**Kick-off: DN125 shut-off valve with air drive**

Plant builders and maintenance crews need a butterfly valve that opens and shuts pipelines by compressed air, and that one person can still work by hand. Plan for 2,000 a year.

**Line**
- Fits between DN125 PN16 flanges, 56 mm face to face (EN 558 series 20). Eight M16 bolts on a 210 mm circle; pipe bore 130 mm.
- Shuts off 16 bar; shell test 24 bar.
- Water to 90 °C, thermal oil to 180 °C. Indoors and out in the rain.

**Air and power**
- Works on 3 to 8 bar plant air through G1/4, and on 24 V DC at no more than 5 W.
- Shuts when power fails. When air fails it may stay where it is.
- Full travel of 90 degrees within 4 s at 6 bar. Each end adjustable by at least 4 degrees.

**By hand**
- No tools, no more than 100 N of hand force, and it stays where it is left.
- Used about once a week at most.
- Whatever the hand holds must stand still while air drives the valve.

**Fits other equipment**
- Valve and drives are also sold and replaced separately, so they join to ISO 5211 F07: four M8 on 70 mm, 55 mm spigot, 17 mm square.
- The solenoid valve mounts on a NAMUR pad: ports 24 mm apart, M5 on 24 x 32 mm.
- The top takes switch boxes to VDI/VDE 3845: M5 on 80 x 30 mm, shaft 20 mm high.
- The valve's position must show on top.

**Size**
- No more than 370 x 260 x 660 mm, and 22 kg.

We are a valve maker with our own turning, milling, gear cutting, grinding, assembly and pressure testing. Around us are foundries of every kind, forges, extruders, sheet-metal and welding shops, plastic and rubber moulders, heat treaters and coaters.

---

## What 16 bar and 3 bar ask for

At 16 bar the shut disc carries 1.6 × π/4 × 124² = 19.3 kN, half at each stem bearing. I allow 70 N m to turn a rubber-seated disc of this size, a figure still to be tested. The drive must give that at 3 bar and survive 8 bar.

By hand, 70 N m at 100 N means a 700 mm lever, so the hand drive needs gearing.

## Three units on one axis

F07 joints split the product into a valve, a hand gear and an air actuator. The hand gear sits in the middle, because the top face belongs to switch boxes.

| Choice | Taken | Alternative | Why it loses |
|---|---|---|---|
| Hand drive | worm gear that swings out of mesh | lever | 700 mm long, against 370 mm of room |
| | | worm always in mesh | it locks itself, so air could not turn the valve |
| Air drive | two pistons, 100 mm bore, 20 mm pinion radius | one piston, same radius | needs a 128 mm bore for 70 N m at 3 bar with 10% friction, and pushes the pinion sideways |
| Shutting without power | air drives both ways | closing spring | air must beat spring and valve, 140 N m at 3 bar; this bore gives 85 |
| Solenoid valve | pilot air moves the spool | coil moves the spool | over 100 N through 5 mm is far beyond a small 5 W coil |

## Sealing the line without gaskets

A moulded FKM seat lines the body and stands 1 mm proud on each side, so the pipe flanges seal on it. Its wall is 12 mm thick behind the disc. The disc's rim sinks in by 1.2 mm, a tenth of that, and the hub ends press on flats of the seat to seal the stem. Open, the disc reaches 35 mm into each pipe; at the flange face it clears a 130 mm bore by 8 mm.

The 22 mm stem bears on at least 22 mm of each bush's length: 9,660 / (22 × 22) = 20 MPa. Where it leaves the hub, 27 mm from the bush's middle, it bends at 9,660 × 27 / 1,040 = 250 MPa, so it is 17-4PH. Line pressure pushes it up with 1.6 × 380 = 610 N. A snap ring under a retaining ring and neck circlip holds it in.

## Torque from air, and where it stops

Two pistons give 2 × 0.3 × 7,854 × 0.020 = 94 N m at 3 bar, about 85 after friction. At 8 bar they give 251 N m. A quarter turn takes 20 × π/2 = 31.4 mm of stroke.

The disc has no stop, so a cam on the pinion meets one M8 screw at each end, 17 mm off the axis: 251 / 0.017 = 14.8 kN. A square in a closed collar carries the cam's torque and a round seat the side force.

With the coil off, a spring holds the spool so that air reaches the pistons' outer ends and shuts the valve. The 24 mm pilot piston gives 136 N at 3 bar, against an estimated 73 N of spring and 40 N of seal friction.

## A worm that gets out of the way

Module 2.5 and 37 teeth give 9.25 turns a stroke. The worm's lead angle is 4.9 degrees, below the friction angle of 5.7 at a coefficient of 0.1, so it holds the valve while the greased teeth keep the coefficient above 0.09; less would call for a thicker worm. At 35% efficiency the wheel needs 70 / (37 × 0.35) = 5.4 N m, or 42 N on a 260 mm handwheel.

The worm shaft runs in two eccentric sleeves with 5 mm throw. A bail turns them by 90 degrees and withdraws the worm 6.1 mm. The teeth overlap by 5 mm, so 1.1 mm stays clear; a 4 mm throw would withdraw only 4.9 mm and leave them touching. In mesh the throw stands 15 degrees short of dead centre, so the 550 N separating force has a lever of only 1.3 mm. A sprung plunger locks both positions.

## Pieces and processes at 2,000 a year

| Pieces | Material | Process | What it asks of the shape |
|---|---|---|---|
| Valve body, disc | stainless 316 | investment cast, machined | stem bores cut in line |
| Seat | FKM | moulded with two slides | even wall |
| Stem; worm shaft | 17-4PH; stainless 420 | turned, ground | one diameter, chamfered ends |
| Gear housing | aluminium A356 | gravity die cast | draft, a slide for the rear boss |
| Gear cover, end caps, pistons | aluminium A380 | pressure die cast | even walls, cored corners |
| Quadrant; handwheel | GJS-600; cast iron | sand cast | room for the hob; draft from one parting plane |
| Worm, pinion, eccentrics | steel C45 | turned, then threaded, hobbed or milled | tool run-outs |
| Stop cam | 42CrMo4 | turned, milled, hardened | radii in the socket |
| Coupling | 42CrMo4 | turned, milled, quenched and tempered | – |
| Clutch lever | stainless 304 | bent rod | one bend radius |
| Lock guide; plunger | brass C360; stainless 303 | turned | bar sizes |
| Lock and spool springs | stainless 304; spring steel | coiled | – |
| Cylinder | 6063-T6 | extruded, milled, honed | one section, air passage included |
| Guide plates; indicator | acetal; ABS | injection moulded, the indicator's pointers printed white | draft |
| Valve block, spring cover, pilot housing | 6061-T6 | milled from flat bar | straight drillings |
| Spool, centring ring; pilot piston | 6061-T6; acetal | turned | – |
| Gasket | gasket paper | die cut | no thin webs |

Bushes, thrust bearings, O-rings, screws, pins, the coil with its pilot operator, plug, venting valve, fitting, silencers and the printed order plate are bought.

## Building it from the pipe upwards

1. Press the bushes into the body, fit seat and disc, drive in the stem, pin it and retain it.
2. Put the eccentrics into the housing from inside, then bearings, worm and shaft. Add quadrant, stops, lock, bail and cover, and stick the order plate on the cover.
3. Bolt the hand gear to the valve and drop in the coupling, then the centring ring.
4. Put the cam into the cylinder, slide in the pistons, feed the pinion up between their racks from below, then close the ends. Bolt the actuator on.
5. Add the solenoid valve, with the venting valve already screwed in under it, then the handwheel, whose pin goes in clear of the rim.

## Verdicts

| Target | Verdict |
|---|---|
| Flanges, 56 mm | met; the ears hang the valve on four bolts with about 5 mm of side play, so the fitter centres it |
| 16 bar shut-off, 24 bar shell | to be tested |
| 90 °C water, 180 °C oil | to be tested; FKM in the line, and in all the hand gear's O-rings too, because they sit just above the valve's top, where NBR could get too hot; the cover gasket's NBR binder and the LDPE stop caps must be checked for that heat or changed, and the seat and stem seals need an FKM grade cured for hot water, not yet named |
| Rain | to be tested; the eccentrics' ends and the actuator screws are only blackened and first need a rustproof finish |
| 3 to 8 bar | met on calculation at 3 bar, 85 N m against 70; valve torque, and the life of the aluminium racks at 8 bar, to be tested |
| 24 V, 5 W | met, 3 W |
| Shuts without power | met while air is present and the worm is swung out |
| 90 degrees, 4 at each end | met, 5, once the hand gear's own stop screws are backed out to match; the racks then still clear the opposite heads by 0.5 mm |
| 4 s | to be tested; about 2 s estimated through 4 mm drillings |
| 100 N by hand, holds | no tools, as venting valve, lock knob, bail and handwheel are all worked by hand; handwheel met on calculation, 42 N; the pull on bail and lock, and holding with greased teeth, to be tested |
| Hand drive still under air | met when swung out, 1.1 mm clear |
| F07 | met; the valve's top and the hand gear's top have the same 55 mm recess, because a spigot on the hand gear would shut out actuators that bring their own; our actuator's base has a recess too, so a loose ring centres it on either; the coupling ends like the stem, its shoulder below the face and its square 17 mm above |
| NAMUR, VDI/VDE 3845, G1/4 | met: ports 24 mm apart with M5 on 24 x 32 mm; M5 on 80 x 30 mm with a shaft 20 mm high; G1/4 supply port |
| Position shown | met: the white pointers lie across the pipe when shut and along it when open, as is common practice; in line with the indicator's keys they would make an open valve look shut, so they are moulded a quarter turn round from them |
| Size, mass | met: 335 x 248 x 598 mm, 20.0 kg, against 370 x 260 x 660 mm and 22 kg |

These weak spots stay open:
- The quadrant's teeth run straight across and touch the worm at a point, at an estimated 1,700 MPa. They are hardened, but the C45 worm isn't and would yield under that: its thread must be hardened too, and the wear from weekly use worked out.
- The solenoid valve has no manual button; whether the buyer needs one is still to be asked.
- Nothing links the bail to the venting valve: only the plate and a padlock keep air off the worm in mesh. The two need an interlock, or the gear must be shown to stand 251 N m.

## Air off the worm, and a coupling that stands a jam

Two risks I do not accept. The design meets the second, but the first only while the order on the plate is kept:
- Air left in the actuator, or returning to it, would load the worm in mesh. So a hand-worked 3/2 ball valve sits in the supply, under the solenoid valve. Shut, it vents the actuator, and it takes a padlock. A plate on the gear cover, by the bail, gives the order: shut and lock the air, swing the worm in, turn the handwheel, and swing the worm out before air returns.
- A jammed disc at 8 bar puts 251,000 / 1,004 = 250 MPa of shear into the coupling's square, at or beyond the shear yield of unhardened C45. So it is quenched and tempered 42CrMo4, which stands 0.577 × 750 = 430 MPa.

design.py (build123d, millimetres) builds the pieces and their assembly, and ends with product, the parts list, where each made piece names the folder of its shop programs. Its other words: bodies: what moves as one, the first standing still; joins: how the copies of a body hold; joints: a tree, each at 0 in the pose drawn; after: joints that move first; holds_by: the pair that keeps a setting, or hand, or load; stops: copies that meet at the end of a range; couples: gears, screws, belts and cables; followers: pushed along until they touch; springs: their two ends; order: each copy with the way it comes from, and how far; show: about six seconds of the product at work; stands: false if it is held, hung or bolted down; mounted: what a wall, door or bench holds; pushed: stays until it is moved on; yearly: how many are made in a year; spec: the ratings, loads, sizes and flows of such a product. Part 1 of 2:

FILE: design.py
from math import acos, atan, copysign, cos, degrees, pi, radians, sin, sqrt, tan

from build123d import *


X, Y, Z = Vector(1, 0, 0), Vector(0, 1, 0), Vector(0, 0, 1)
SIDES = (-1, 1)
PITCH = {3: 0.5, 4: 0.7, 5: 0.8, 6: 1, 8: 1.25, 10: 1.5}
G14, G14_PITCH, G14_CORE, G14_DEPTH = 13.16, 1.337, 11.8, 12.5  # G1/4 ports
LOCK_WIRE, LOCK_SPRING_D, SPOOL_WIRE, SPOOL_SPRING_D = 0.8, 7.5, 1.1, 7  # springs
RUN, SQUARE_PLAY = 0.05, 0.1  # play of running fits and of drive squares, taken off the shaft
LEAD_IN, RAMP = 0.6, 30  # how far a bore's mouth widens for a seal, and at what angle
THREAD_SEAL = 1.5  # cord of the O-rings that a cone of that depth wedges into the stop screws' threads

# ISO 5211 F07: valve top, both faces of the override, actuator base
F07_PCD, SPIGOT_D, RECESS_H, SPIGOT_H, SQUARE = 70, 55, 3, 2.5, 17
F07 = [(i * F07_PCD / sqrt(8), j * F07_PCD / sqrt(8)) for i in SIDES for j in SIDES]

# Wafer valve DN125 PN16, about its centre: 56 between faces, ears on the flange's 210 bolt circle
BORE, FACE, RING_D, RING_W = 124, 56, 175, 54
WAIST_D, WAIST_W, LIP_D = 148, 42, 157
NECK_H, NECK_W, FOOT_H, FOOT_W, FLANGE_D, FLANGE_T = 178, 39, 118, 34, 90, 9
PAD_W, PAD_H, PAD_Z, FLARE_W, FLARE_Z = 28, 26, 144, 56, (82, 99)
EAR_R, EAR_ANGLE, EAR_W, EAR_HOLE, EAR_SLOT, EAR_T, WEB_H = 107, 22.5, 42, 27, 9, 10, 110
STEM_D, STEM_FOOT, STEM_TOP = 22, -98, NECK_H + 17
BUSH_D, BUSH_L, BUSH_Z, SEAL_BUSH_D, SEAL_BUSH_Z, STEM_SEALS = 25, 25, (-100, 75), 28, (148, 168), (153, 162)
CLIP_ROOM_D, CLIP_ROOM_Z, KEEPER_T, NECK_GROOVE, COVE_D = 30, 170.5, 1.5, (31, 1.3), 46  # the stem's retainer, and the cove under the flange
BITE, HUB_BITE, FLAT_Z = 1.2, 1.5, 59  # how far rim and hub sink into the seat, a tenth of its wall; the seat's hub flats
HUB_D, COLLAR_D, DISC_T, RIM_T, RIM_R, PIN_D, PIN_Z = 30, 36, 10, 5, 2.3, 8, 30
PIN_L, PIN_BOSS = 35, 16  # a boss on the disc's back lengthens the pin's seat

# Override, about the middle of its base
BOX_H, BOX_X, BOX_W, NOSE_X, NOSE_W, WALL, DRAFT = 61, (-45, 60), 122, -103, 94, 5, 1.5
GASKET_T, DOWEL_D, DOWEL_L, DOWEL_HOLE, DOWELS = 0.5, 5, 12, 6.5, [(-52, -41), (53, 30)]
COVER_Z, COVER_TOP, PEDESTAL_Z = BOX_H + 0.9 * GASKET_T, 73, 136
TABLE_L, TABLE_W, TABLE_H, TABLE_T, COLUMN_D, RIB_T, RIB_X = 114, 90, 15, 7, 56, 5, -83
COVER_BOLTS = [(x, s * y) for x, y in ((-95, 39), (50, 51)) for s in SIDES]
PLATE, PLATE_AT = (56, 22, 0.8), (-68, 18)  # it gives the order for hand use, on a flat of the cover
MODULE, WHEEL_TEETH, WORM_D, WORM_L, WORM_CUT, WORM_NECK = 2.5, 37, 29, 55.7, 36, 22
LEAD_ANGLE = degrees(atan(MODULE / WORM_D))
WHEEL_D = MODULE * WHEEL_TEETH / cos(radians(LEAD_ANGLE))
LEAD = pi * WHEEL_D / WHEEL_TEETH
THROW, MESH_ANGLE, SWING, ECC_Z = 5, 15, 90, 38  # the eccentrics swing the worm into mesh, so near dead centre that friction holds them
ECC_X, MESH_Z = -(WHEEL_D + WORM_D) / 2 - THROW * cos(radians(MESH_ANGLE)), ECC_Z + THROW * sin(radians(MESH_ANGLE))
SHAFT_AT = (THROW * cos(radians(MESH_ANGLE + SWING)), THROW * sin(radians(MESH_ANGLE + SWING)))
ECC_D, ECC_FLANGE, ECC_IN, ECC_SEAT, FRONT_Y, REAR_Y, ECC_NOSE = 32, 37, 32, 36, 45.5, 84, 8
BOSS_Y, WEATHER_SEAT = REAR_Y - 1, (35.2, 2.6)  # an O-ring under a shim keeps rain out of the rear journal
SHAFT_D, SHAFT_Y, SHAFT_SEAL, FRONT_BORE, CROSS_PIN, WORM_PIN_Y = 12, (-44, 144), 87, 13.5, 4, 23
JOURNAL_D, JOURNAL_Z, SHOULDER_D, SHOULDER_Z, SECTOR_T, STOP_X, SOCKET_Z = 40, (2, 76), 46, (20, 60), 24, 24, 45
STOP_Y, STOP_Z, STOP_SEAT, STOP_PAD, SECTOR_SEALS, COUPLING_D, END_FLOAT = 30, 41.5, 58.5, 44, (11, 68), 24, 0.6
LOCK_Y, LOCK_SEAT, LOCK_D, LOCK_TIP, LOCK_LIFT, TRACK_R, TRACK_W, TRACK_CUTTER = 72, 30, 8, 11, 3, 13.6, 8.5, 12
LOCK_ANGLE, LUG_Y = 60, BOX_W / 2 + 1  # the knob stands up in free room behind the pedestal
LOCK_WAY = X.rotate(Axis.Y, -LOCK_ANGLE)
LOCK_MOUTH, LOCK_HOLES = Vector(ECC_X, LOCK_Y, ECC_Z) + LOCK_WAY * LOCK_SEAT, (-LOCK_ANGLE - SWING, -LOCK_ANGLE)
TRACK = (LOCK_HOLES[0] + 8, LOCK_HOLES[1] - 8)  # it ends short of the holes, whose far walls stop the swing
LEVER_D, LEVER_ANGLE, LEVER_KINK, LEVER_R, LEVER_START, LEVER_SCREW, LEVER_KNEE, LEVER_ARM, LEVER_SINK = 8, 229, 38, 12, 8, 11.5, 37, 39, 5
HAND_D, HAND_Y, HAND_IN, HAND_BOSS, SPOKES, SPOKE_W = 260, 112, 208, 80, 5, 27
HAND_HUB_D, HAND_HUB, HAND_PIN = 30, (-13, SHAFT_Y[1] - HAND_Y), 25  # the hub stands out behind, so that drill and punch pass the rim

# Actuator, about the middle of its bore
CYL_D, CYL_L, CYL_H, BARREL_R, SHOULDER_Y, NAMUR_Y, NAMUR_Z = 100, 194, 136, 57, 52, 60, -38
CAP_SCREWS = [(s * y, z) for y, z in ((42, 46), (46, -51)) for s in SIDES]
CAP_T, CAP_STEP, CAP_L, DOME_D, CAP_WALL, CAP_SEAL = 14, 7, 41, (102, 92), 4, (102, 2.5)
NAMUR_PORT, NAMUR_HOLES = 12, [(x, z) for x in (-12, 12) for z in (-16, 16)]  # NAMUR pad
TOP_HOLES, TOP_SHAFT = [(x, y) for x in (-40, 40) for y in (-15, 15)], 20  # VDI/VDE 3845
DUCT, DUCT_D = (-35, -47), 5  # air passage to both ends
PINION_TEETH, PINION_SHIFT, RACK_W, BACKLASH = 16, 0.3, 40, 0.2
PINION_R = MODULE * PINION_TEETH / 2
RACK_Y, STROKE = PINION_R + PINION_SHIFT * MODULE, PINION_R * pi / 2
LOW_BORE, LOW_JOURNAL, TOP_BORE, TOP_JOURNAL, PINION_NECK, SOCKET_H = 48, 45, 23, 20, 34, 21
CAM_Z, CAM_T, CAM_R, CAM_HUB, CAM_FACE, CAM_ROOM, CAM_SQUARE, SETTER = 37.5, 11, 22.5, 16, 10, 46, 25, (17, 43)
CAM_COLLAR, CAM_SOCKET, CAM_BORE = 13, 10, 24  # the square drives a full collar under the lobe, and a round seat bears the stops' side force
CAM_SEAT, CAM_STEP = CAM_Z - CAM_COLLAR, CAM_Z - CAM_COLLAR + CAM_SOCKET - 0.5
HEAD_X, HEAD_T, RACK_L, BACK_Y, GUIDE_X, GUIDE_PEGS = 42, 16, 80, 45.5, -58, (-10, 10)
SPOT_D, SPOT_Z = 34, CYL_H / 2 - 0.5  # machined seat of the pinion's upper washer
MOUTH_D, MOUTH_L = CYL_D + 1.4, 7.5  # wider ends of the bore, where the piston seals pass the cross drillings untouched
INDICATOR_D, INDICATOR_H, INDICATOR_BAND = 47, 27, 13

# Solenoid valve, about the middle of its block
BLOCK_L, BLOCK_W, BLOCK_H, EXHAUST_X, END_T, PILOT_L = 66, 27, 40, 23, 6.5, 25
SPOOL_D, SPOOL_NECK, SPOOL_BORE, SPOOL_Z, SHIFT, PORT_D, PILOT_D, PILOT_Z, PILOT_DEPTH = 12, 9, 7.3, 2.5, 5, 4.8, 24, 1.5, 14
GALLERY_Z, RISER_X, OPERATOR_X, SPRING_SEAT, BLOCK_SCREWS = 16.5, 16.5, 20, 4.5, [(-9.5, 15.5), (9.5, -15.5)]
UNDERCUTS, UNDERCUT_D, UNDERCUT_W, END_SEAL = (-22, -NAMUR_PORT, 0, NAMUR_PORT, 22), 14, 5, 28.75
SMALL_LEAD_IN, NOZZLE_D, NOZZLE_H, POCKET_D, PORT_FLOOR, VENT_Z = 0.5, 1.6, 1, 11.25, 14.6, -6.5
LIGHT_SEAL, LIP_RING_D, LIP_RING_W = (1.6, 0.11), 18, 2.5  # seals that the spring can move: cord and squeeze, and a lip ring
SUNK = 3.2  # depth of the covers' counterbores
COIL_L, COIL_W, COIL_H, COIL_FOOT, TUBE_D, PLUNGER_LIFT, PLUG_H, GLAND_Y = 29, 22, 30, -20, 9, 1, 29, -40
TAP_L, TAP_STEM = 42, 22  # the venting valve under the block, and its lever's axis


def polar(r, angle):
    return r * cos(radians(angle)), r * sin(radians(angle))


def boss(d, at, way, length, mode=Mode.ADD):
    add(Solid.make_cylinder(d / 2, length, Plane(at, z_dir=way)), mode=mode)


def hole(d, at, way, depth):
    boss(d, at, way, depth, Mode.SUBTRACT)


def tapped(m, at, way, depth, pitch=None):
    """A blind thread, with three pitches of core hole under it."""
    pitch = pitch or PITCH[m]
    hole(m, at, way, depth)
    hole(m - pitch, at, way, depth + 3 * pitch)


def cone(d, at, way, length, draft, mode=Mode.ADD):
    """A cast boss or core that narrows from d by its draft."""
    add(Solid.make_cone(d / 2, d / 2 - length * tan(radians(draft)), length, Plane(at, z_dir=way)), mode=mode)


def lead_in(d, at, way, size=LEAD_IN):
    """A ramp that leads a seal into a bore along way."""
    cone(d + 2 * size, at, way, 3 * size, RAMP, Mode.SUBTRACT)


def thread_seat(m, at, way):
    """A countersink that its O-ring fills, so that the washer presses it to the root of the thread."""
    cone(m + 2 * THREAD_SEAL, at, way, 2 * THREAD_SEAL, 45, Mode.SUBTRACT)


def turned(outline, way=Z, rounds=()):
    """An outline of (radius, place along the axis), revolved; rounds are (corner, radius)."""
    plane = Plane.XZ if way == Z else Plane((0, 0, 0), x_dir=Z, z_dir=Z.cross(way))
    with BuildPart() as part:
        with BuildSketch(plane) as section:
            with BuildLine():
                Polyline(*outline, close=True)
            make_face()
            for corner, radius in rounds:
                fillet(section.vertices().sort_by_distance((*outline[corner], 0))[0], radius)
        revolve(axis=Axis((0, 0, 0), way))
    return part.part


def ring(inner, outer, start, end, way=Z):
    return turned([(inner / 2, start), (outer / 2, start), (outer / 2, end), (inner / 2, end)], way)


def groove(root, at, width, way=Z):
    add(ring(root, root + 10, at - width / 2, at + width / 2, way), mode=Mode.SUBTRACT)


def seal_groove(bore, cord, squeeze=0.2):
    """Root diameter and width of the groove in a shaft for an O-ring."""
    return bore - 2 * cord * (1 - squeeze), round(1.3 * cord, 1)


def flats(across, start, end):
    """Mills a square on a shaft along z."""
    with BuildPart() as waste:
        with BuildSketch(Plane.XY.offset(start)):
            Circle(across)
            Rectangle(across, across, mode=Mode.SUBTRACT)
        extrude(amount=end - start)
    add(waste.part, mode=Mode.SUBTRACT)


def gear(teeth, shift=0, helix=0):
    """An involute outline of 20 degrees, with a tooth on +x."""
    pitch_r = MODULE * teeth / 2 / cos(radians(helix))
    pressure = atan(tan(radians(20)) / cos(radians(helix)))
    base, root, tip = pitch_r * cos(pressure), pitch_r + (shift - 1.25) * MODULE, pitch_r + (shift + 1) * MODULE
    half = (pi / 2 + 2 * shift * tan(radians(20))) / teeth - BACKLASH / 4 / pitch_r + tan(pressure) - pressure
    low = max(base, root)
    flank = [(r, degrees(half - tan(acos(base / r)) + acos(base / r))) for r in (low + (tip - low) * (k / 5) ** 1.5 for k in range(6))]
    with BuildSketch() as outline:
        with BuildLine():
            for a in (360 * k / teeth for k in range(teeth)):
                for s in SIDES:
                    Spline(*[polar(r, a + s * t) for r, t in flank])
                    if root < low:
                        Line(polar(root, a + s * flank[0][1]), polar(low, a + s * flank[0][1]))
                ThreePointArc(*[polar(tip, a + s * flank[-1][1]) for s in (-1, 0, 1)])
                ThreePointArc(*[polar(root, a + t) for t in (flank[0][1], 180 / teeth, 360 / teeth - flank[0][1])])
        make_face()
    return outline.sketch


# ---- Valve

SEAT_ROOM = [(LIP_D / 2, RING_W / 2), (LIP_D / 2, WAIST_W / 2), (WAIST_D / 2, WAIST_W / 2)]
STEM_BORES = [(BUSH_D, BUSH_Z[0]), (BUSH_D + 0.5, BUSH_Z[1] + BUSH_L), (SEAL_BUSH_D, SEAL_BUSH_Z[0]), (CLIP_ROOM_D, CLIP_ROOM_Z)]  # each bush meets only its own seat


def octagon(width, depth):
    with BuildSketch() as plan:
        Rectangle(width, depth)
        chamfer(plan.vertices(), 0.32 * depth)
    return plan.sketch


def body_casting(stock=0):
    half = [(RING_D / 2, RING_W / 2 + stock), *[(r - stock, y + stock) for r, y in SEAT_ROOM]]
    with BuildPart() as body:
        for width, height in ((NECK_W, NECK_H - FLANGE_T), (FOOT_W, -FOOT_H)):
            extrude(octagon(width, width), height)
        loft([Pos(0, 0, z) * octagon(width, NECK_W) for z, width in zip(FLARE_Z, (FLARE_W, NECK_W))])
        cone(COVE_D, (0, 0, NECK_H - FLANGE_T), -Z, 5, 45)
        with Locations((0, 0, PAD_Z)):
            Box(PAD_W, NECK_W + 2, PAD_H)
        boss(FLANGE_D, (0, 0, NECK_H - FLANGE_T), Z, FLANGE_T + stock)
        with BuildSketch(Plane.XZ) as ears:
            angles = [up + s * EAR_ANGLE for up in (90, 270) for s in SIDES]
            Rectangle(2 * EAR_R * sin(radians(EAR_ANGLE)), 2 * WEB_H)
            for a in angles:
                SlotCenterPoint(polar(EAR_R - 20, a), polar(EAR_R, a), EAR_W)
            fillet([v for v in ears.vertices() if abs(abs(v.Y) - WEB_H) < 0.01], 5)
            for a in angles:
                SlotCenterPoint(polar(EAR_R - EAR_SLOT / 2, a), polar(EAR_R, a), EAR_HOLE, mode=Mode.SUBTRACT)
        extrude(amount=EAR_T / 2, both=True)
        with BuildSketch(Plane.XZ):  # band over the upper ring
            Circle(RING_D / 2 + 2)
            Polygon((0, 0), polar(200, 30), polar(200, 150), align=None, mode=Mode.INTERSECT)
        extrude(amount=15, both=True)
        hole(RING_D - 2, (0, -FACE, 0), Y, 2 * FACE)
        add(turned(half + [(r, -y) for r, y in reversed(half)], Y))
    return body.part


def make_valve_body():
    with BuildPart() as body:
        add(body_casting())
        top = (0, 0, NECK_H)
        for d, floor in STEM_BORES:
            hole(d, top, -Z, NECK_H - floor)
        hole(NECK_GROOVE[0], (0, 0, CLIP_ROOM_Z + KEEPER_T), Z, NECK_GROOVE[1])
        hole(SPIGOT_D, top, -Z, RECESS_H)
        for x, y in F07:
            hole(9, (x, y, NECK_H), -Z, FLANGE_T)
    return body.part


def make_seat():
    half = [(BORE / 2, 7), (BORE / 2 + 3, FACE / 2), (LIP_D / 2, FACE / 2), SEAT_ROOM[1], (WAIST_D / 2 + 0.05, WAIST_W / 2)]
    with BuildPart() as seat:
        add(turned(half + [(r, -y) for r, y in reversed(half)], Y, [(1, 3), (8, 3)]))
        for s in SIDES:
            boss(COLLAR_D + 4, (0, 0, s * FLAT_Z), s * Z, 9)
        hole(STEM_D - BITE, (0, 0, -LIP_D), Z, 2 * LIP_D)
    return seat.part


def disc_casting(stock=0):
    end, rim = FLAT_Z + HUB_BITE, BORE / 2 + BITE + 0.4 * stock
    half = [(0, DISC_T / 2), (53, DISC_T / 2), (58, RIM_T / 2), (rim, RIM_T / 2)]
    with BuildPart() as disc:
        add(turned(half + [(r, -y) for r, y in reversed(half)], Y, [(3, RIM_R), (4, RIM_R)]))  # the rounded edge wedges the seat aside
        Box(2 * BORE, BORE, 2 * (end + stock), mode=Mode.INTERSECT)
        with BuildSketch() as blend:
            Circle(HUB_D / 2)
            Rectangle(HUB_D + 12, DISC_T)
            fillet([v for v in blend.vertices() if abs(v.X) < HUB_D / 2 and abs(v.Y) > 1], 6)
        extrude(amount=48, both=True)
        hub = [(0, end + stock), (COLLAR_D / 2 - 2.4 * (HUB_BITE + stock), end + stock), (COLLAR_D / 2, FLAT_Z), (COLLAR_D / 2, end - 4), (HUB_D / 2, end - 8)]
        add(turned(hub + [(r, -z) for r, z in reversed(hub)]))
        boss(PIN_BOSS, (0, 0, PIN_Z), Y, PIN_L - HUB_D / 2)
    return disc.part


def make_disc():
    with BuildPart() as disc:
        add(disc_casting())
        hole(STEM_D, (0, 0, -BORE), Z, 2 * BORE)
        hole(PIN_D - 0.02, (0, -HUB_D, PIN_Z), Y, 2 * HUB_D)
    return disc.part


def bar(d, start, end, edge=1):
    """The outline of a shaft with both ends chamfered."""
    return [(0, start), (d / 2 - edge, start), (d / 2, start + edge), (d / 2, end - edge), (d / 2 - edge, end), (0, end)]


STEM_GROOVES = [*[(z, *seal_groove(STEM_D, 2.5)) for z in STEM_SEALS], (CLIP_ROOM_Z - 0.65, STEM_D - 1, 1.3)]


def make_stem():
    with BuildPart() as stem:
        add(turned(bar(STEM_D - RUN, STEM_FOOT, STEM_TOP)))
        for z, root, width in STEM_GROOVES:
            groove(root, z, width)
        flats(SQUARE - SQUARE_PLAY, NECK_H - 1, STEM_TOP)
        hole(PIN_D - 0.02, (0, -HUB_D, PIN_Z), Y, 2 * HUB_D)
    return stem.part


# ---- Override

def box_plan(inset=0):
    with BuildSketch() as plan:
        with Locations((sum(BOX_X) / 2, 0)):
            RectangleRounded(BOX_X[1] - BOX_X[0] - 2 * inset, BOX_W - 2 * inset, 12 - inset)
        with Locations((NOSE_X / 2, 0)):
            RectangleRounded(-NOSE_X - 2 * inset, NOSE_W - 2 * inset, 8 - inset)
    return plan.sketch


def tub(inset, top):
    """The housing's outside, or with inset its room: drafted walls, and a belly round the worm."""
    with BuildPart() as shape:
        with BuildSketch(Plane.XY.offset(top)):
            add(box_plan(inset - (top - BOX_H) * tan(radians(DRAFT))))
        extrude(amount=inset + 1 - top, taper=DRAFT)
        chamfer(shape.edges().group_by(Axis.Z)[0], 2 - inset / 5)
        with BuildSketch(Plane.XZ) as side:
            with Locations((NOSE_X + inset, inset + 0.5)):
                Rectangle(200, 100, align=Align.MIN)
            fillet(side.vertices().sort_by_distance((-200, -100, 0))[0], ECC_Z + 2 - inset)
        extrude(amount=BOX_W, both=True, mode=Mode.INTERSECT)
    return shape.part


def housing_casting(stock=0):
    top = BOX_H + stock
    with BuildPart() as room:
        add(tub(WALL, top))
        for x, y in COVER_BOLTS:
            with BuildSketch(Plane.XY.offset(top)):
                with Locations((x + (4 if x > 0 else -4), y + (4 if y > 0 else -4))):
                    RectangleRounded(24, 24, 8)
            extrude(amount=-top, taper=-DRAFT, mode=Mode.SUBTRACT)
        for s in SIDES:
            with BuildSketch(Plane.XY.offset(top)):
                with Locations((ECC_X - 4, s * (ECC_SEAT + 5.5))):  # pads round the eccentrics
                    RectangleRounded(48, 12, 2)
                with Locations((STOP_PAD, s * (STOP_Y + 4))):  # pads round the stop screws
                    RectangleRounded(18, 28, 2, align=(Align.MIN, Align.CENTER))
            extrude(amount=-top, taper=-DRAFT, mode=Mode.SUBTRACT)
        cone(JOURNAL_D + 13, (0, 0, 0), Z, SHOULDER_Z[0] + stock, 2, Mode.SUBTRACT)
        for s in SIDES:  # ribs that carry the F07 threads
            with BuildSketch():
                SlotCenterToCenter(F07_PCD, 16, rotation=s * 45)
            extrude(amount=SHOULDER_Z[0] - 1, taper=2, mode=Mode.SUBTRACT)
    with BuildPart() as housing:
        add(tub(0, top))
        cone(FLANGE_D, (0, 0, 3), -Z, 3 + stock, 5)
        boss(SPIGOT_D - 2 * RUN + 2 * stock, (0, 0, 0), -Z, SPIGOT_H + stock)
        cone(ECC_D + 13, (ECC_X, NOSE_W / 2 - 3, ECC_Z), Y, BOSS_Y + stock - NOSE_W / 2 + 3, DRAFT)
        for length, width, angle in ((LOCK_SEAT + 2, 21, LOCK_ANGLE), (26, ECC_D + 3, 0)):  # lug for the lock, and a web to the wall
            with BuildSketch(Plane.XZ.offset(3 - NOSE_W / 2)):
                with Locations((ECC_X, ECC_Z)), PolarLocations(length / 2, 1, angle):
                    RectangleRounded(length, width, 2)
            extrude(amount=NOSE_W / 2 - 3 - BOSS_Y - stock, taper=DRAFT)
        with BuildSketch(Plane.XY.offset(top)):  # it rises only behind the cover
            Rectangle(-2 * NOSE_X, 2 * LUG_Y)
        extrude(amount=LOCK_SEAT, taper=-DRAFT, mode=Mode.SUBTRACT)
        add(room.part, mode=Mode.SUBTRACT)
        cone(JOURNAL_D - 2.2, (0, 0, SHOULDER_Z[0] + 2), -Z, SHOULDER_Z[0] + 2, 2, Mode.SUBTRACT)
        cone(ECC_D - 2.2, (ECC_X, REAR_Y + 2, ECC_Z), -Y, REAR_Y - ECC_SEAT - 2, 1.5, Mode.SUBTRACT)
    return housing.part


def make_housing():
    with BuildPart() as housing:
        add(housing_casting())
        hole(JOURNAL_D, (0, 0, -SPIGOT_H), Z, ECC_Z)
        lead_in(JOURNAL_D, (0, 0, SHOULDER_Z[0]), -Z)
        for x, y in F07:
            tapped(8, (x, y, 0), Z, 13)
        for x, y in COVER_BOLTS:
            tapped(8, (x, y, BOX_H), -Z, 16)
        for x, y in DOWELS:
            hole(DOWEL_D - 0.02, (x, y, BOX_H), -Z, DOWEL_HOLE)
        hole(ECC_D, (ECC_X, BOSS_Y, ECC_Z), -Y, 2 * BOSS_Y)
        hole(WEATHER_SEAT[0], (ECC_X, BOSS_Y, ECC_Z), -Y, WEATHER_SEAT[1])
        hole(ECC_FLANGE, (ECC_X, -FRONT_Y, ECC_Z), -Y, 3)
        for s in SIDES:
            hole(ECC_FLANGE + 1, (ECC_X, s * ECC_SEAT, ECC_Z), -s * Y, 5)
            lead_in(ECC_D, (ECC_X, s * ECC_SEAT, ECC_Z), s * Y)
            stop = (STOP_SEAT, s * STOP_Y, STOP_Z)
            hole(23, stop, X, 3)
            thread_seat(10, stop, -X)
            hole(10, stop, -X, STOP_SEAT - STOP_PAD + 2)
        hole(17, LOCK_MOUTH, LOCK_WAY, 3)
        hole(12, LOCK_MOUTH, -LOCK_WAY, LOCK_SEAT)
    return housing.part


def joint_face():
    with BuildSketch() as face:
        add(box_plan())
        add(box_plan(WALL), mode=Mode.SUBTRACT)
        with Locations(*COVER_BOLTS):
            Circle(7.8)
        with Locations(*DOWELS):
            Circle(5.8)
    return face.sketch


def make_gasket():
    with BuildPart() as gasket:
        with BuildSketch():
            add(joint_face())
            with Locations(*COVER_BOLTS):
                Circle(4.5, mode=Mode.SUBTRACT)
            with Locations(*DOWELS):
                Circle(DOWEL_D / 2 + 0.2, mode=Mode.SUBTRACT)
        extrude(amount=GASKET_T)
    return gasket.part


def cover_casting(stock=0):
    """Two slides along x form the pedestal; its skirts hide the actuator's screws."""
    slide, seat = 0.75, PEDESTAL_Z - TABLE_T
    with BuildPart() as table:
        with BuildSketch(Plane.YZ):
            with Locations((0, PEDESTAL_Z - TABLE_H)):
                Rectangle(TABLE_W, TABLE_H + 3, align=(Align.CENTER, Align.MIN))
                Rectangle(TABLE_W - 2 * WALL, TABLE_H - TABLE_T + 0.3, align=(Align.CENTER, Align.MIN), mode=Mode.SUBTRACT)
        extrude(amount=TABLE_L / 2, both=True, taper=slide)
        with BuildSketch(Plane.XY.offset(PEDESTAL_Z + stock)):
            RectangleRounded(TABLE_L, TABLE_W + 0.2, 7)
        extrude(amount=-TABLE_H - 2, mode=Mode.INTERSECT)
    with BuildPart() as ribs:
        with BuildSketch(Plane.YZ):
            with Locations((0, COVER_TOP)):
                Rectangle(RIB_T, 2 * PEDESTAL_Z)
        extrude(amount=-RIB_X, both=True, taper=slide)
        with BuildSketch(Plane.XZ):
            Polygon((RIB_X, COVER_TOP - 2), (BOX_X[1] - 3, COVER_TOP - 2), (TABLE_L / 2 - 1, seat + 2), (1 - TABLE_L / 2, seat + 2), (1 - TABLE_L / 2, PEDESTAL_Z - TABLE_H), align=None)
        extrude(amount=RIB_T, both=True, mode=Mode.INTERSECT)
        with BuildSketch(Plane.YZ):
            with Locations((0, COVER_TOP - 2)):
                Trapezoid(BOX_W - 14, seat + 4 - COVER_TOP, 79, align=(Align.CENTER, Align.MIN))
        extrude(amount=RIB_T / 2, both=True, taper=5)
    with BuildPart() as room:
        with BuildSketch(Plane.XY.offset(COVER_Z - stock)):
            add(box_plan(WALL))
        extrude(amount=COVER_TOP - WALL + 0.5 - COVER_Z + stock, taper=3)
        for d, places in ((17, COVER_BOLTS), (13, DOWELS)):
            for x, y in places:
                cone(d, (x, y, COVER_TOP), -Z, 15, 3, Mode.SUBTRACT)
    with BuildPart() as cover:
        with BuildSketch(Plane.XY.offset(COVER_Z - stock)):
            add(box_plan())
        extrude(amount=COVER_TOP - COVER_Z + 2, taper=DRAFT)
        with BuildSketch(Plane.YZ):
            Rectangle(2 * BOX_W, 2 * (COVER_TOP + 0.5))
        extrude(amount=-NOSE_X, both=True, taper=slide, mode=Mode.INTERSECT)
        add(room.part, mode=Mode.SUBTRACT)
        add(table.part)
        add(ribs.part)
        cone(COLUMN_D, (0, 0, COVER_TOP - 2), Z, seat + 4 - COVER_TOP, 1.3)
        with BuildSketch(Plane.XY.offset(COVER_TOP - 1)):  # flat seats for the bolts
            for x, y in COVER_BOLTS:
                SlotCenterPoint((x + copysign(10, x), y), (x, y), 16.5)
            with Locations((PLATE_AT[0] - 15, PLATE_AT[1])):  # and one for the plate, open toward the slide
                Rectangle(PLATE[0] + 34, PLATE[1] + 5)
        extrude(amount=2, mode=Mode.SUBTRACT)
        for x, y in COVER_BOLTS:
            cone(8.5, (x, y, COVER_Z - stock), Z, 9, 2.5, Mode.SUBTRACT)
        for x, y in DOWELS:
            cone(DOWEL_D - 0.8, (x, y, COVER_Z - stock), Z, DOWEL_HOLE + stock, 2, Mode.SUBTRACT)
        cone(JOURNAL_D + 12, (0, 0, COVER_TOP - 2), -Z, COVER_TOP - 2 - END_FLOAT - SHOULDER_Z[1] + stock, 3)
        hole(SPIGOT_D - 2 * stock, (0, 0, PEDESTAL_Z + stock), -Z, RECESS_H)
        for s in SIDES:  # flat seats for the screws' heads
            with Locations((0, s * F07[-1][1], seat + 1)):
                Box(2 * F07[-1][0] + 15, 15, 2)
        cone(JOURNAL_D + 5, (0, 0, PEDESTAL_Z + 4), -Z, PEDESTAL_Z + 2 - JOURNAL_Z[1], 1.2, Mode.SUBTRACT)
        cone(JOURNAL_D - 0.8, (0, 0, SHOULDER_Z[1] - 1), Z, JOURNAL_Z[1] - SHOULDER_Z[1] + 1, 2, Mode.SUBTRACT)
    return cover.part


def make_cover():
    with BuildPart() as cover:
        add(cover_casting())
        hole(JOURNAL_D, (0, 0, ECC_Z), Z, ECC_Z + 10)
        lead_in(JOURNAL_D, (0, 0, SHOULDER_Z[1] + END_FLOAT), Z)
        for x, y in DOWELS:
            hole(DOWEL_D + 0.03, (x, y, COVER_Z), Z, DOWEL_HOLE)
        for x, y in F07:
            hole(9, (x, y, PEDESTAL_Z), -Z, TABLE_T + 1)
        for x, y in COVER_BOLTS:
            hole(9, (x, y, COVER_TOP), -Z, 15)
    return cover.part


def sector_plan(grow=0, tip=0):
    with BuildSketch() as plan:
        with Locations((STOP_X + grow, -STOP_X - grow)):
            RectangleRounded(200, 200, STOP_X + grow, align=(Align.MAX, Align.MIN))
        Circle(WHEEL_D / 2 + MODULE + grow + tip, mode=Mode.INTERSECT)
    return plan.sketch


QUADRANT_HUB = [(JOURNAL_D / 2 - 1, JOURNAL_Z[0]), ((JOURNAL_D - RUN) / 2, JOURNAL_Z[0] + 1), ((JOURNAL_D - RUN) / 2, SHOULDER_Z[0]), (SHOULDER_D / 2, SHOULDER_Z[0]),
                (SHOULDER_D / 2, SHOULDER_Z[1]), ((JOURNAL_D - RUN) / 2, SHOULDER_Z[1]), ((JOURNAL_D - RUN) / 2, JOURNAL_Z[1] - 1), (JOURNAL_D / 2 - 1, JOURNAL_Z[1])]


def make_quadrant():
    # The hob cannot plunge a throat, so the teeth run straight across and are hardened to bear point contact
    twist, low = degrees(SECTOR_T * tan(radians(LEAD_ANGLE)) / (WHEEL_D / 2)), MESH_Z - SECTOR_T / 2
    teeth = Pos(0, 0, low) * Rot(0, 0, -twist / 2) * gear(WHEEL_TEETH, helix=LEAD_ANGLE).face()
    with BuildPart() as quadrant:
        add(Solid.extrude_linear_with_rotation(teeth, (0, 0, low), (0, 0, SECTOR_T), twist))
        with BuildSketch():
            add(sector_plan(tip=1))
        extrude(amount=BOX_H, mode=Mode.INTERSECT)
        add(turned([(0, JOURNAL_Z[0]), *QUADRANT_HUB, (0, JOURNAL_Z[1])]))
        for z in SECTOR_SEALS:
            root, width = seal_groove(JOURNAL_D, 2.5)
            groove(root, z, width)
        hole(COUPLING_D + 1, (0, 0, SOCKET_Z), Z, BOX_H)
        Box(SQUARE, SQUARE, 2 * BOX_H, mode=Mode.SUBTRACT)
        hole(SQUARE + 0.5, (0, 0, 0), Z, BOX_H)
    return quadrant.part


COUPLING_Z = (SOCKET_Z - 24, SOCKET_Z, PEDESTAL_Z - RECESS_H - END_FLOAT, PEDESTAL_Z + STEM_TOP - NECK_H)  # its top ends like the stem


def make_coupling():
    foot, low, high, top = COUPLING_Z
    r, end = COUPLING_D / 2, STEM_D / 2
    with BuildPart() as coupling:
        add(turned([(0, foot), (end - 1, foot), (end, foot + 1), (end, low), (r, low), (r, high), (end, high), (end, top - 1), (end - 1, top), (0, top)]))
        flats(SQUARE - SQUARE_PLAY, foot, low)
        flats(SQUARE - SQUARE_PLAY, high, top)
    return coupling.part


def make_centring_ring():
    """Fills the recesses of two F07 faces, and keeps the coupling's shoulder down."""
    return ring(STEM_D + 0.5, SPIGOT_D - 2 * RUN, 0, 2 * RECESS_H - 0.3)


WORM_AHEAD = 22  # degrees: the thread meets its gap squarely while the eccentrics still turn it
WORM_TIP, WORM_ROOT, WORM_PHASE = WORM_D / 2 + MODULE, WORM_D / 2 - 1.25 * MODULE, LEAD * ((SWING - WORM_AHEAD) / 360 - 0.5)
WORM_GAP = LEAD / 2 + BACKLASH - 2.5 * MODULE * tan(radians(20))  # width of the groove's floor


def make_worm():
    neck, end, cut = WORM_NECK / 2, WORM_L / 2, WORM_CUT / 2
    mouth = WORM_GAP / 2 + (WORM_TIP + 0.5 - WORM_ROOT) * tan(radians(20))
    with BuildPart() as turn:
        with BuildLine():
            Helix(LEAD, LEAD, WORM_D / 2)
        with BuildSketch(Plane.XZ):
            Polygon((WORM_ROOT, -WORM_GAP / 2), (WORM_TIP + 0.5, -mouth), (WORM_TIP + 0.5, mouth), (WORM_ROOT, WORM_GAP / 2), align=None)
        sweep(is_frenet=True)
    with BuildPart() as worm:
        add(turned([(SHAFT_D / 2, -end), (neck, -end), (neck, -cut), (WORM_TIP, 3 - cut), (WORM_TIP, cut - 3), (neck, cut), (neck, end), (SHAFT_D / 2, end)]).rotate(Axis.Z, 90))
        for k in range(-4, 3):
            add(turn.part.moved(Pos(0, 0, WORM_PHASE + k * LEAD)), mode=Mode.SUBTRACT)
        hole(CROSS_PIN, (-WORM_D, 0, WORM_PIN_Y), X, 2 * WORM_D)
    return worm.part


def make_worm_shaft():
    with BuildPart() as shaft:
        add(turned(bar(SHAFT_D - RUN, *SHAFT_Y)))
        root, width = seal_groove(SHAFT_D, 1.5)
        groove(root, SHAFT_SEAL, width)
        for z in (WORM_PIN_Y, HAND_Y + HAND_PIN):
            hole(CROSS_PIN, (-SHAFT_D, 0, z), X, 2 * SHAFT_D)
    return shaft.part


def eccentric_outline(wall):
    r, end = (ECC_D - RUN) / 2, wall + ECC_NOSE
    return [(0, ECC_IN), (ECC_FLANGE / 2, ECC_IN), (ECC_FLANGE / 2, ECC_SEAT), (r, ECC_SEAT), (r, end - 0.5), (r - 0.5, end), (0, end)]


def eccentric_grooves(wall):
    return [(ECC_SEAT + 5, *seal_groove(ECC_D, 2)), (wall + 1.1, ECC_D - 2, 2.1)]


def lever_slot(side):
    with BuildSketch() as slot:
        with PolarLocations(LEVER_START + 5, 1, side * LEVER_ANGLE):
            RectangleRounded(16, LEVER_D + 0.1, 3)
    return slot.sketch


def eccentric(wall, side, depth):
    """A sleeve along z from its inner flange; side mirrors the rear one."""
    end = wall + ECC_NOSE
    with BuildPart() as sleeve:
        add(turned(eccentric_outline(wall)))
        for z, root, width in eccentric_grooves(wall):
            groove(root, z, width)
        hole(SHAFT_D, (SHAFT_AT[0], side * SHAFT_AT[1], ECC_IN), Z, depth)
        with BuildSketch(Plane.XY.offset(end)):
            add(lever_slot(side))
        extrude(amount=-LEVER_SINK, mode=Mode.SUBTRACT)
        tapped(4, (*polar(LEVER_SCREW, side * LEVER_ANGLE), end - LEVER_SINK), -Z, 9.5)
    return sleeve.part


def make_front_eccentric():
    return eccentric(FRONT_Y, 1, FRONT_BORE)


def make_rear_eccentric():
    with BuildPart() as sleeve:
        add(eccentric(REAR_Y, -1, REAR_Y))
        lead_in(SHAFT_D, (SHAFT_AT[0], -SHAFT_AT[1], REAR_Y + ECC_NOSE), -Z, SMALL_LEAD_IN)
        for a in LOCK_HOLES:  # for hand and for air
            hole(LOCK_D + 0.1, (*polar(LOCK_TIP - 0.2, a), LOCK_Y), (*polar(1, a), 0), 6)
        with BuildSketch(Plane.XY.offset(LOCK_Y)):  # the lifted plunger runs in this track
            SlotArc(Edge.make_circle(TRACK_R + TRACK_CUTTER / 2, start_angle=TRACK[0], end_angle=TRACK[1]), TRACK_CUTTER)
        extrude(amount=TRACK_W / 2, both=True, mode=Mode.SUBTRACT)
    return sleeve.part


LEVER_Y = [s * (wall + ECC_NOSE - LEVER_SINK + LEVER_D / 2) for s, wall in zip(SIDES, (FRONT_Y, REAR_Y))]


def make_lever():
    """The bail, with its legs along x from the eccentrics' axis."""
    dx, dz = polar(LEVER_ARM, -LEVER_KINK)
    leg = [(LEVER_START, 0), (LEVER_KNEE, 0), (LEVER_KNEE + dx, dz)]
    with BuildPart() as lever:
        with BuildLine():
            FilletPolyline(*[(x, LEVER_Y[0], z) for x, z in leg], *[(x, LEVER_Y[1], z) for x, z in reversed(leg)], radius=LEVER_R)
        with BuildSketch(Plane((LEVER_START, LEVER_Y[0], 0), z_dir=X)):
            Circle(LEVER_D / 2)
        sweep()
        hole(4.2, (LEVER_SCREW, -REAR_Y, 0), Y, 3 * REAR_Y)
    return lever.part


def handwheel_casting(stock=0):
    rim, draft = HAND_D / 2, 12
    half = [(HAND_HUB_D / 2 + 1, 5), (rim - 27, 5), (rim - 13, 7), (rim - 11, 10), (rim - 1, 10)]
    front, back = HAND_HUB[0] - stock, HAND_HUB[1] + stock
    section = [(0, back), (HAND_HUB_D / 2, back), *half, (rim, 0), *[(r, -z) for r, z in reversed(half)], (HAND_HUB_D / 2, front), (0, front)]
    with BuildSketch() as window:
        Circle(HAND_IN / 2 - 2)
        Polygon((0, 0), polar(HAND_D, -180 / SPOKES), polar(HAND_D, 180 / SPOKES), align=None, mode=Mode.INTERSECT)
        Circle(HAND_BOSS / 2, mode=Mode.SUBTRACT)
        for s in SIDES:
            Rectangle(HAND_D, SPOKE_W, rotation=s * 180 / SPOKES, mode=Mode.SUBTRACT)
        fillet(window.vertices(), 8)
        with PolarLocations(HAND_IN / 2 - 18, 3, -14, 42):  # finger scallops
            Circle(18)
    with BuildPart() as opening:
        extrude(window.sketch, 8, both=True, taper=-draft)
    with BuildPart() as wheel:
        add(turned(section, Z, [(6, 6), (8, 6), (5, 2), (9, 2)]))
        with PolarLocations(0, SPOKES):
            add(opening.part, mode=Mode.SUBTRACT)
        for s in SIDES:  # a flute along each face of each spoke
            with PolarLocations(0, SPOKES, 180 / SPOKES):
                add(turned(bar(18, HAND_BOSS / 2, HAND_IN / 2 - 2, 6), X).moved(Pos(0, 0, s * 11.5)), mode=Mode.SUBTRACT)
    return wheel.part


def make_handwheel():
    with BuildPart() as wheel:
        add(handwheel_casting())
        Hole(SHAFT_D / 2)
        hole(CROSS_PIN, (-HAND_HUB_D, 0, HAND_PIN), X, 2 * HAND_HUB_D)
    return wheel.part


GUIDE_HEX, GUIDE_END, GUIDE_NECK, GUIDE_FLOOR, PLUNGER_HEAD = LOCK_SEAT + 13, LOCK_SEAT + 20, 8, LOCK_SEAT + 11, LOCK_TIP + 12.5


def make_lock_guide():
    with BuildPart() as guide:
        with BuildSketch(Plane.XY.offset(LOCK_SEAT)):
            RegularPolygon(7, 6, major_radius=False)
        extrude(amount=GUIDE_HEX - LOCK_SEAT)
        boss(GUIDE_NECK, (0, 0, GUIDE_HEX), Z, GUIDE_END - GUIDE_HEX)  # fingers hook under the knob here
        add(turned([(0, LOCK_SEAT - 13), (5.3, LOCK_SEAT - 13), (6, LOCK_SEAT - 12.3), (6, LOCK_SEAT - 2), (5.3, LOCK_SEAT - 2), (5.3, LOCK_SEAT), (0, LOCK_SEAT)]))
        hole(LOCK_D, (0, 0, 0), Z, GUIDE_FLOOR)
        hole(4.1, (0, 0, 0), Z, GUIDE_END)
    return guide.part


PLUNGER = [(0, LOCK_TIP), (3.7, LOCK_TIP), ((LOCK_D - RUN) / 2, LOCK_TIP + 0.3), ((LOCK_D - RUN) / 2, PLUNGER_HEAD), (2.75, PLUNGER_HEAD),
           (2.75, GUIDE_FLOOR - LOCK_LIFT), (2, GUIDE_FLOOR - LOCK_LIFT), (2, GUIDE_END + 5.5), (1.5, GUIDE_END + 6), (0, GUIDE_END + 6)]


def make_lock_plunger():
    return turned(PLUNGER)


def make_lock_spring():
    return ring(LOCK_SPRING_D - 2 * LOCK_WIRE, LOCK_SPRING_D, 0, GUIDE_FLOOR - PLUNGER_HEAD)


# ---- Actuator

def cylinder_plan(pads=True):
    """The extrusion's outline across x; without its pads, that of the caps' outer step."""
    h, low = CYL_H / 2, NAMUR_Z - 22
    side = NAMUR_Y if pads else SHOULDER_Y + 1
    with BuildSketch() as plan:
        half = [(24, 59), (SHOULDER_Y, 54), (SHOULDER_Y, NAMUR_Z + 24), (side, NAMUR_Z + 21), (side, low), (38, low - 1)]
        Polygon(*[(-y, z) for y, z in half], *reversed(half), align=None)
        fillet([v for v in plan.vertices() if abs(v.X) > 50 and abs(v.Y) > 50], 3)
        Circle(BARREL_R)
        if pads:
            with Locations((0, h - 10)):
                RectangleRounded(46, 20, 1.5)
            with Locations((0, 10 - h)):
                RectangleRounded(74, 20, 1.5)
    return plan.sketch


def cross_ducts():
    """Slanted drillings (start, way, depth): from port B to the passage, and from the bore's ends to it."""
    duct, radial = Vector(0, *DUCT), Vector(0, *DUCT).normalized()
    starts = [Vector(NAMUR_PORT, -NAMUR_Y, NAMUR_Z + 3), *[radial * 46 + X * s * (CYL_L / 2 - 2) for s in SIDES]]
    ends = [duct + X * NAMUR_PORT, *[duct + X * s * (CYL_L / 2 - 10) for s in SIDES]]
    return [(a, (b - a).normalized(), (b - a).length) for a, b in zip(starts, ends)]


def make_cylinder():
    h = CYL_H / 2
    with BuildPart() as cylinder:
        with BuildSketch(Plane.YZ):
            add(cylinder_plan())
            Circle(CYL_D / 2, mode=Mode.SUBTRACT)
            with Locations(DUCT):
                Circle(DUCT_D / 2, mode=Mode.SUBTRACT)
        extrude(amount=CYL_L / 2, both=True)
        for d, depth in ((SPIGOT_D, RECESS_H), (LOW_BORE, h), (CAM_ROOM, h + CAM_Z + CAM_T + 1), (TOP_BORE, CYL_H)):
            hole(d, (0, 0, -h), Z, depth)
        lead_in(LOW_BORE, (0, 0, RECESS_H - h), Z)
        hole(SPOT_D, (0, 0, SPOT_Z), Z, 1)
        for x, y in F07:
            tapped(8, (x, y, -h), Z, 16)
        for x, y in TOP_HOLES:
            tapped(5, (x, y, h), -Z, 8)
        for x, z in NAMUR_HOLES:
            tapped(5, (x, -NAMUR_Y, NAMUR_Z + z), Y, 9.5)
        for s in SIDES:
            for y, z in CAP_SCREWS:
                tapped(6, (s * CYL_L / 2, y, z), -s * X, 18)
            mouth = (s * (CYL_L / 2 - MOUTH_L), 0, 0)
            hole(MOUTH_D, mouth, s * X, MOUTH_L)
            lead_in(CYL_D, mouth, -s * X)
            hole(G14, (s * NAMUR_PORT, -NAMUR_Y, NAMUR_Z), Y, G14_DEPTH)
            hole(G14_CORE, (s * NAMUR_PORT, -NAMUR_Y, NAMUR_Z), Y, 15)
            hole(8, (s * SETTER[0], -SHOULDER_Y, SETTER[1]), Y, SHOULDER_Y - CAM_FACE)
            thread_seat(8, (s * SETTER[0], -SHOULDER_Y, SETTER[1]), Y)
        hole(DUCT_D, (-NAMUR_PORT, -NAMUR_Y, NAMUR_Z), Y, 35)
        for start, way, depth in cross_ducts():
            hole(4, start, way, depth)
    return cylinder.part


def cap_casting(stock=0):
    root, tip = DOME_D
    with BuildPart() as cap:
        with BuildSketch(Plane.XY.offset(-stock)):
            add(cylinder_plan())
        extrude(amount=CAP_STEP + stock, taper=2)
        with BuildSketch(Plane.XY.offset(CAP_STEP)):
            add(cylinder_plan(False))
            offset(amount=-0.5, kind=Kind.INTERSECTION)
        extrude(amount=CAP_T - CAP_STEP, taper=2)
        add(turned([(0, CAP_T), (root / 2, CAP_T), (tip / 2, CAP_L), (0, CAP_L)], Z, [(2, 2.5)]))
        with BuildPart(mode=Mode.PRIVATE) as bands:  # raised bands down the dome's sides
            add(turned([(0, CAP_T), (root / 2 + 2, CAP_T), (tip / 2 + 2, CAP_L - 0.5), (0, CAP_L - 0.5)], Z, [(2, 2.5)]))
            with BuildSketch(Plane.YZ):
                with Locations((0, CAP_T)):
                    Trapezoid(36, CAP_L, 84, align=(Align.CENTER, Align.MIN))
            extrude(amount=root, both=True, mode=Mode.INTERSECT)
        add(bands.part)
        with BuildSketch(Plane.XY.offset(CAP_T)) as pockets:  # cored corners
            half = [(48.5, -57), (48.5, 51), (24, 55.5)]
            Polygon(*half, *[(-x, y) for x, y in reversed(half)], align=None)
            Circle(root / 2 + 0.5, mode=Mode.SUBTRACT)
            for x, y in CAP_SCREWS:
                a = Vector(x, y).get_signed_angle(X)
                Polygon((0, 0), polar(root, a - 4), polar(root, a + 4), align=None, mode=Mode.SUBTRACT)
            fillet(pockets.vertices(), 1.5)
        extrude(amount=4.5 - CAP_T, taper=3, mode=Mode.SUBTRACT)
        for x, y in CAP_SCREWS:
            cone(12, (x, y, 4), Z, CAP_T - 4, 3)
            cone(6.1, (x, y, -stock), Z, CAP_T + stock, 2.5, Mode.SUBTRACT)
        room = [(0, -1), (CYL_D / 2 - 1.5, -1), (root / 2 - CAP_WALL, CAP_T), (tip / 2 - CAP_WALL + 0.5, CAP_L - CAP_WALL - 1), (0, CAP_L - CAP_WALL - 1)]
        add(turned(room, Z, [(3, 3)]), mode=Mode.SUBTRACT)
    return cap.part


CAP_GROOVE = (CAP_SEAL[0] + CAP_SEAL[1], 3.4, 0.8 * CAP_SEAL[1])  # mean diameter, width, depth


def make_end_cap():
    d, width, depth = CAP_GROOVE
    with BuildPart() as cap:
        add(cap_casting())
        add(ring(d - width, d + width, 0, depth), mode=Mode.SUBTRACT)
        with Locations(Plane.XY.offset(CAP_T)), Locations(*CAP_SCREWS):
            Hole(3.3)
    return cap.part


PISTON_D, GRIP_D, GRIP_L = CYL_D - 0.4, 76, 9
PISTON_GROOVES = [(4.5, CYL_D - 3.1, 5), (11.5, *seal_groove(CYL_D, 3, 0.15))]  # guide band, O-ring
RACK_GAPS = [k * pi * MODULE - HEAD_X for k in range(-5, 3)]
RACK_TIP, RACK_ROOT = RACK_Y - MODULE, RACK_Y + 1.25 * MODULE
HEEL_R, HEEL_SIDE_R, DIMPLE_R = 10, 2, 4.5  # the rack blends into the head, where it bends both ways; a dimple cores the junction


def rack_gaps(floor, width):
    """The gaps between the teeth, from a floor of that width at that distance from the pinion's axis."""
    flare = 8 * tan(radians(20))
    with BuildSketch() as gaps:
        with Locations(*[(x, -floor) for x in RACK_GAPS]):
            Polygon((-width / 2, 0), (width / 2, 0), (width / 2 + flare, 8), (-width / 2 - flare, 8), align=None)
    return gaps.sketch


def piston_casting(stock=0):
    """A slide forms the rack, with stock on its teeth."""
    r, grip, floor, tips = PISTON_D / 2 + stock, GRIP_D / 2, 1 - RACK_ROOT, 0.6 - RACK_TIP
    with BuildPart() as piston:
        add(turned([(0, 0), (r + stock, 0), (r, HEAD_T), (45, HEAD_T), (44.3, 5), (grip + 0.6, 5), (grip, HEAD_T + GRIP_L),
                    (grip - 3, HEAD_T + GRIP_L), (grip - 4, 5), (0, 5)], X, [(4, 1.5), (5, 1.5), (8, 1.5)]))
        with BuildSketch(Plane.YZ):
            back, side = -RACK_ROOT - 5, RACK_W / 2 + 1  # three webs stiffen the rack
            half = [(floor + HEEL_R, side - 2), (-RACK_ROOT, side), (1.5 - BACK_Y, side), (0.5 - BACK_Y, side - 6.5), (back, side - 6.5), (back, 4), (-BACK_Y - 1.5, 4)]
            Polygon(*half, *[(y, -z) for y, z in reversed(half)], align=None)
        extrude(amount=-RACK_L, taper=0.7)
        fillet([e for e in piston.edges().filter_by(GeomType.LINE).filter_by_position(Axis.X, -0.01, 0.01) if abs(e.center().Z) > side - 2], HEEL_SIDE_R)
        with BuildSketch(Plane.YZ.offset(4)):  # ribs carry the head's load over to the rack
            with GridLocations(1, 19, 1, 2):
                Rectangle(GRIP_D - 5, 4.5)
        extrude(amount=HEAD_T + GRIP_L - 5, taper=1.5)
        with Locations((5.5, -RACK_ROOT - 1, 0)):
            Sphere(DIMPLE_R, mode=Mode.SUBTRACT)
        with BuildSketch() as teeth:
            Polygon((0, 0), (-RACK_L, 0), (-RACK_L, tips), (-19.5, tips), (-18, floor), (0, floor), align=None)
            for x, radius in ((0, HEEL_R), (-18, HEEL_SIDE_R)):
                fillet(teeth.vertices().sort_by_distance((x, floor, 0))[0], radius)
            add(rack_gaps(-floor, 1.6))
        extrude(amount=RACK_W, both=True, mode=Mode.SUBTRACT)
    return piston.part


def make_piston():
    with BuildPart() as piston:
        add(piston_casting())
        for x, root, width in PISTON_GROOVES:
            add(ring(root, CYL_D, x - width / 2, x + width / 2, X), mode=Mode.SUBTRACT)
        with BuildSketch():
            add(rack_gaps(RACK_ROOT, pi * MODULE / 2 + BACKLASH / 2 - 2.5 * MODULE * tan(radians(20))))
            with Locations((-10, -RACK_TIP)):
                Rectangle(RACK_L, 5, align=(Align.MAX, Align.MIN))
            with Locations((-10, -BACK_Y)):
                Rectangle(RACK_L, 5, align=Align.MAX)
        extrude(amount=RACK_W, both=True, mode=Mode.SUBTRACT)
        for x in GUIDE_PEGS:
            hole(4, (GUIDE_X + x, -BACK_Y, 0), Y, 6)
    return piston.part


def make_guide_plate():
    """Lies on z = 0, its back curved to the bore, its pegs pointing down."""
    with BuildPart() as plate:
        with BuildSketch():
            RectangleRounded(36, 12, 2)
        extrude(amount=6, taper=2)
        boss(CYL_D - 0.1, (-20, 0, -BACK_Y), X, 40, Mode.INTERSECT)
        for x in GUIDE_PEGS:
            boss(4.1, (x, 0, 0), -Z, 3)
    return plate.part


CLIP_Z, LOW_SEAL_Z, LAND_TOP = SPOT_Z + 2.1, 15 - CYL_H / 2, 20 - CYL_H / 2
PINION_FOOT, PINION_TOP = RECESS_H - CYL_H / 2, CYL_H / 2 + TOP_SHAFT
PINION_GROOVES = [(LOW_SEAL_Z, *seal_groove(LOW_BORE, 2.5)), (CLIP_Z + 0.65, TOP_JOURNAL - 1, 1.3)]


def pinion_outline(stock=0):
    low, land, neck, tip, top = (LOW_JOURNAL - RUN) / 2 + stock, LOW_BORE / 2 - 0.1, PINION_NECK / 2, RACK_Y + MODULE, (TOP_JOURNAL - RUN) / 2 + stock
    corners, seat = 16, (CAM_BORE - SQUARE_PLAY) / 2
    return [(0, PINION_FOOT), (low - 0.5, PINION_FOOT), (low, PINION_FOOT + 0.5), (low, PINION_FOOT + 8), (land, PINION_FOOT + 8), (land, LAND_TOP), (neck, LAND_TOP),
            (neck, -RACK_W / 2), (tip, -RACK_W / 2), (tip, RACK_W / 2), (neck, RACK_W / 2), (neck, CAM_SEAT), (corners, CAM_SEAT), (corners, CAM_STEP),
            (seat, CAM_STEP), (seat, CAM_Z + CAM_T - 0.5), (seat - 0.5, CAM_Z + CAM_T), (top, CAM_Z + CAM_T), (top, PINION_TOP - 1), (top - 1, PINION_TOP), (0, PINION_TOP)]


def make_pinion():
    with BuildPart() as gaps:
        with BuildSketch():
            Circle(LOW_BORE)
            add(gear(PINION_TEETH, PINION_SHIFT), mode=Mode.SUBTRACT)
        extrude(amount=RACK_W / 2, both=True)
    with BuildPart() as pinion:
        add(turned(pinion_outline()))
        add(gaps.part, mode=Mode.SUBTRACT)
        for z, root, width in PINION_GROOVES:
            groove(root, z, width)
        flats(CAM_SQUARE - SQUARE_PLAY, CAM_SEAT, CAM_STEP)
        with BuildSketch(Plane.XY.offset(PINION_FOOT)):
            Rectangle(SQUARE, SQUARE)
            Rectangle(SQUARE, SQUARE, rotation=45)
        extrude(amount=SOCKET_H, mode=Mode.SUBTRACT)
        hole(SQUARE + 0.5, (0, 0, PINION_FOOT), Z, SOCKET_H + 4)
        with Locations((0, 0, PINION_TOP)):
            Box(4, LOW_BORE, 8, mode=Mode.SUBTRACT)
        tapped(6, (0, 0, PINION_TOP), -Z, 14)
    return pinion.part


def cam_plan():
    with BuildSketch() as plan:
        with Locations((-CAM_FACE, -CAM_FACE)):
            Rectangle(50, 50, align=Align.MIN)
        Circle(CAM_R, mode=Mode.INTERSECT)
        Circle(CAM_HUB)
        fillet([v for v in plan.vertices() if abs(Vector(v).length - CAM_HUB) < 0.01], 2.8)
    return plan.sketch


def make_stop_cam():
    """The lobe stands on z = 0; its collar passes under the stop screws."""
    with BuildPart() as cam:
        add(ring(CAM_BORE, 2 * CAM_R, -CAM_COLLAR, CAM_T))
        with BuildSketch():
            Circle(CAM_R + 1)
            add(cam_plan(), mode=Mode.SUBTRACT)
        extrude(amount=CAM_T, mode=Mode.SUBTRACT)
        with BuildSketch(Plane.XY.offset(-CAM_COLLAR)):
            RectangleRounded(CAM_SQUARE, CAM_SQUARE, 2.5)
        extrude(amount=CAM_SOCKET, mode=Mode.SUBTRACT)
    return cam.part

def dome(wall):
    r, low, top = INDICATOR_D / 2 - wall, 1 - TOP_SHAFT, INDICATOR_H + 1 - TOP_SHAFT - wall
    with BuildPart() as shape:
        with BuildSketch(Plane.XZ):
            with BuildLine():
                band = low + INDICATOR_BAND - wall
                Polyline((10, top), (0, top), (0, low), (r, low), (r - 0.5, band), (r - 1.5, band))
                RadiusArc((10, top), (r - 1.5, band), 20 - wall)
            make_face()
        revolve()
    return shape.part
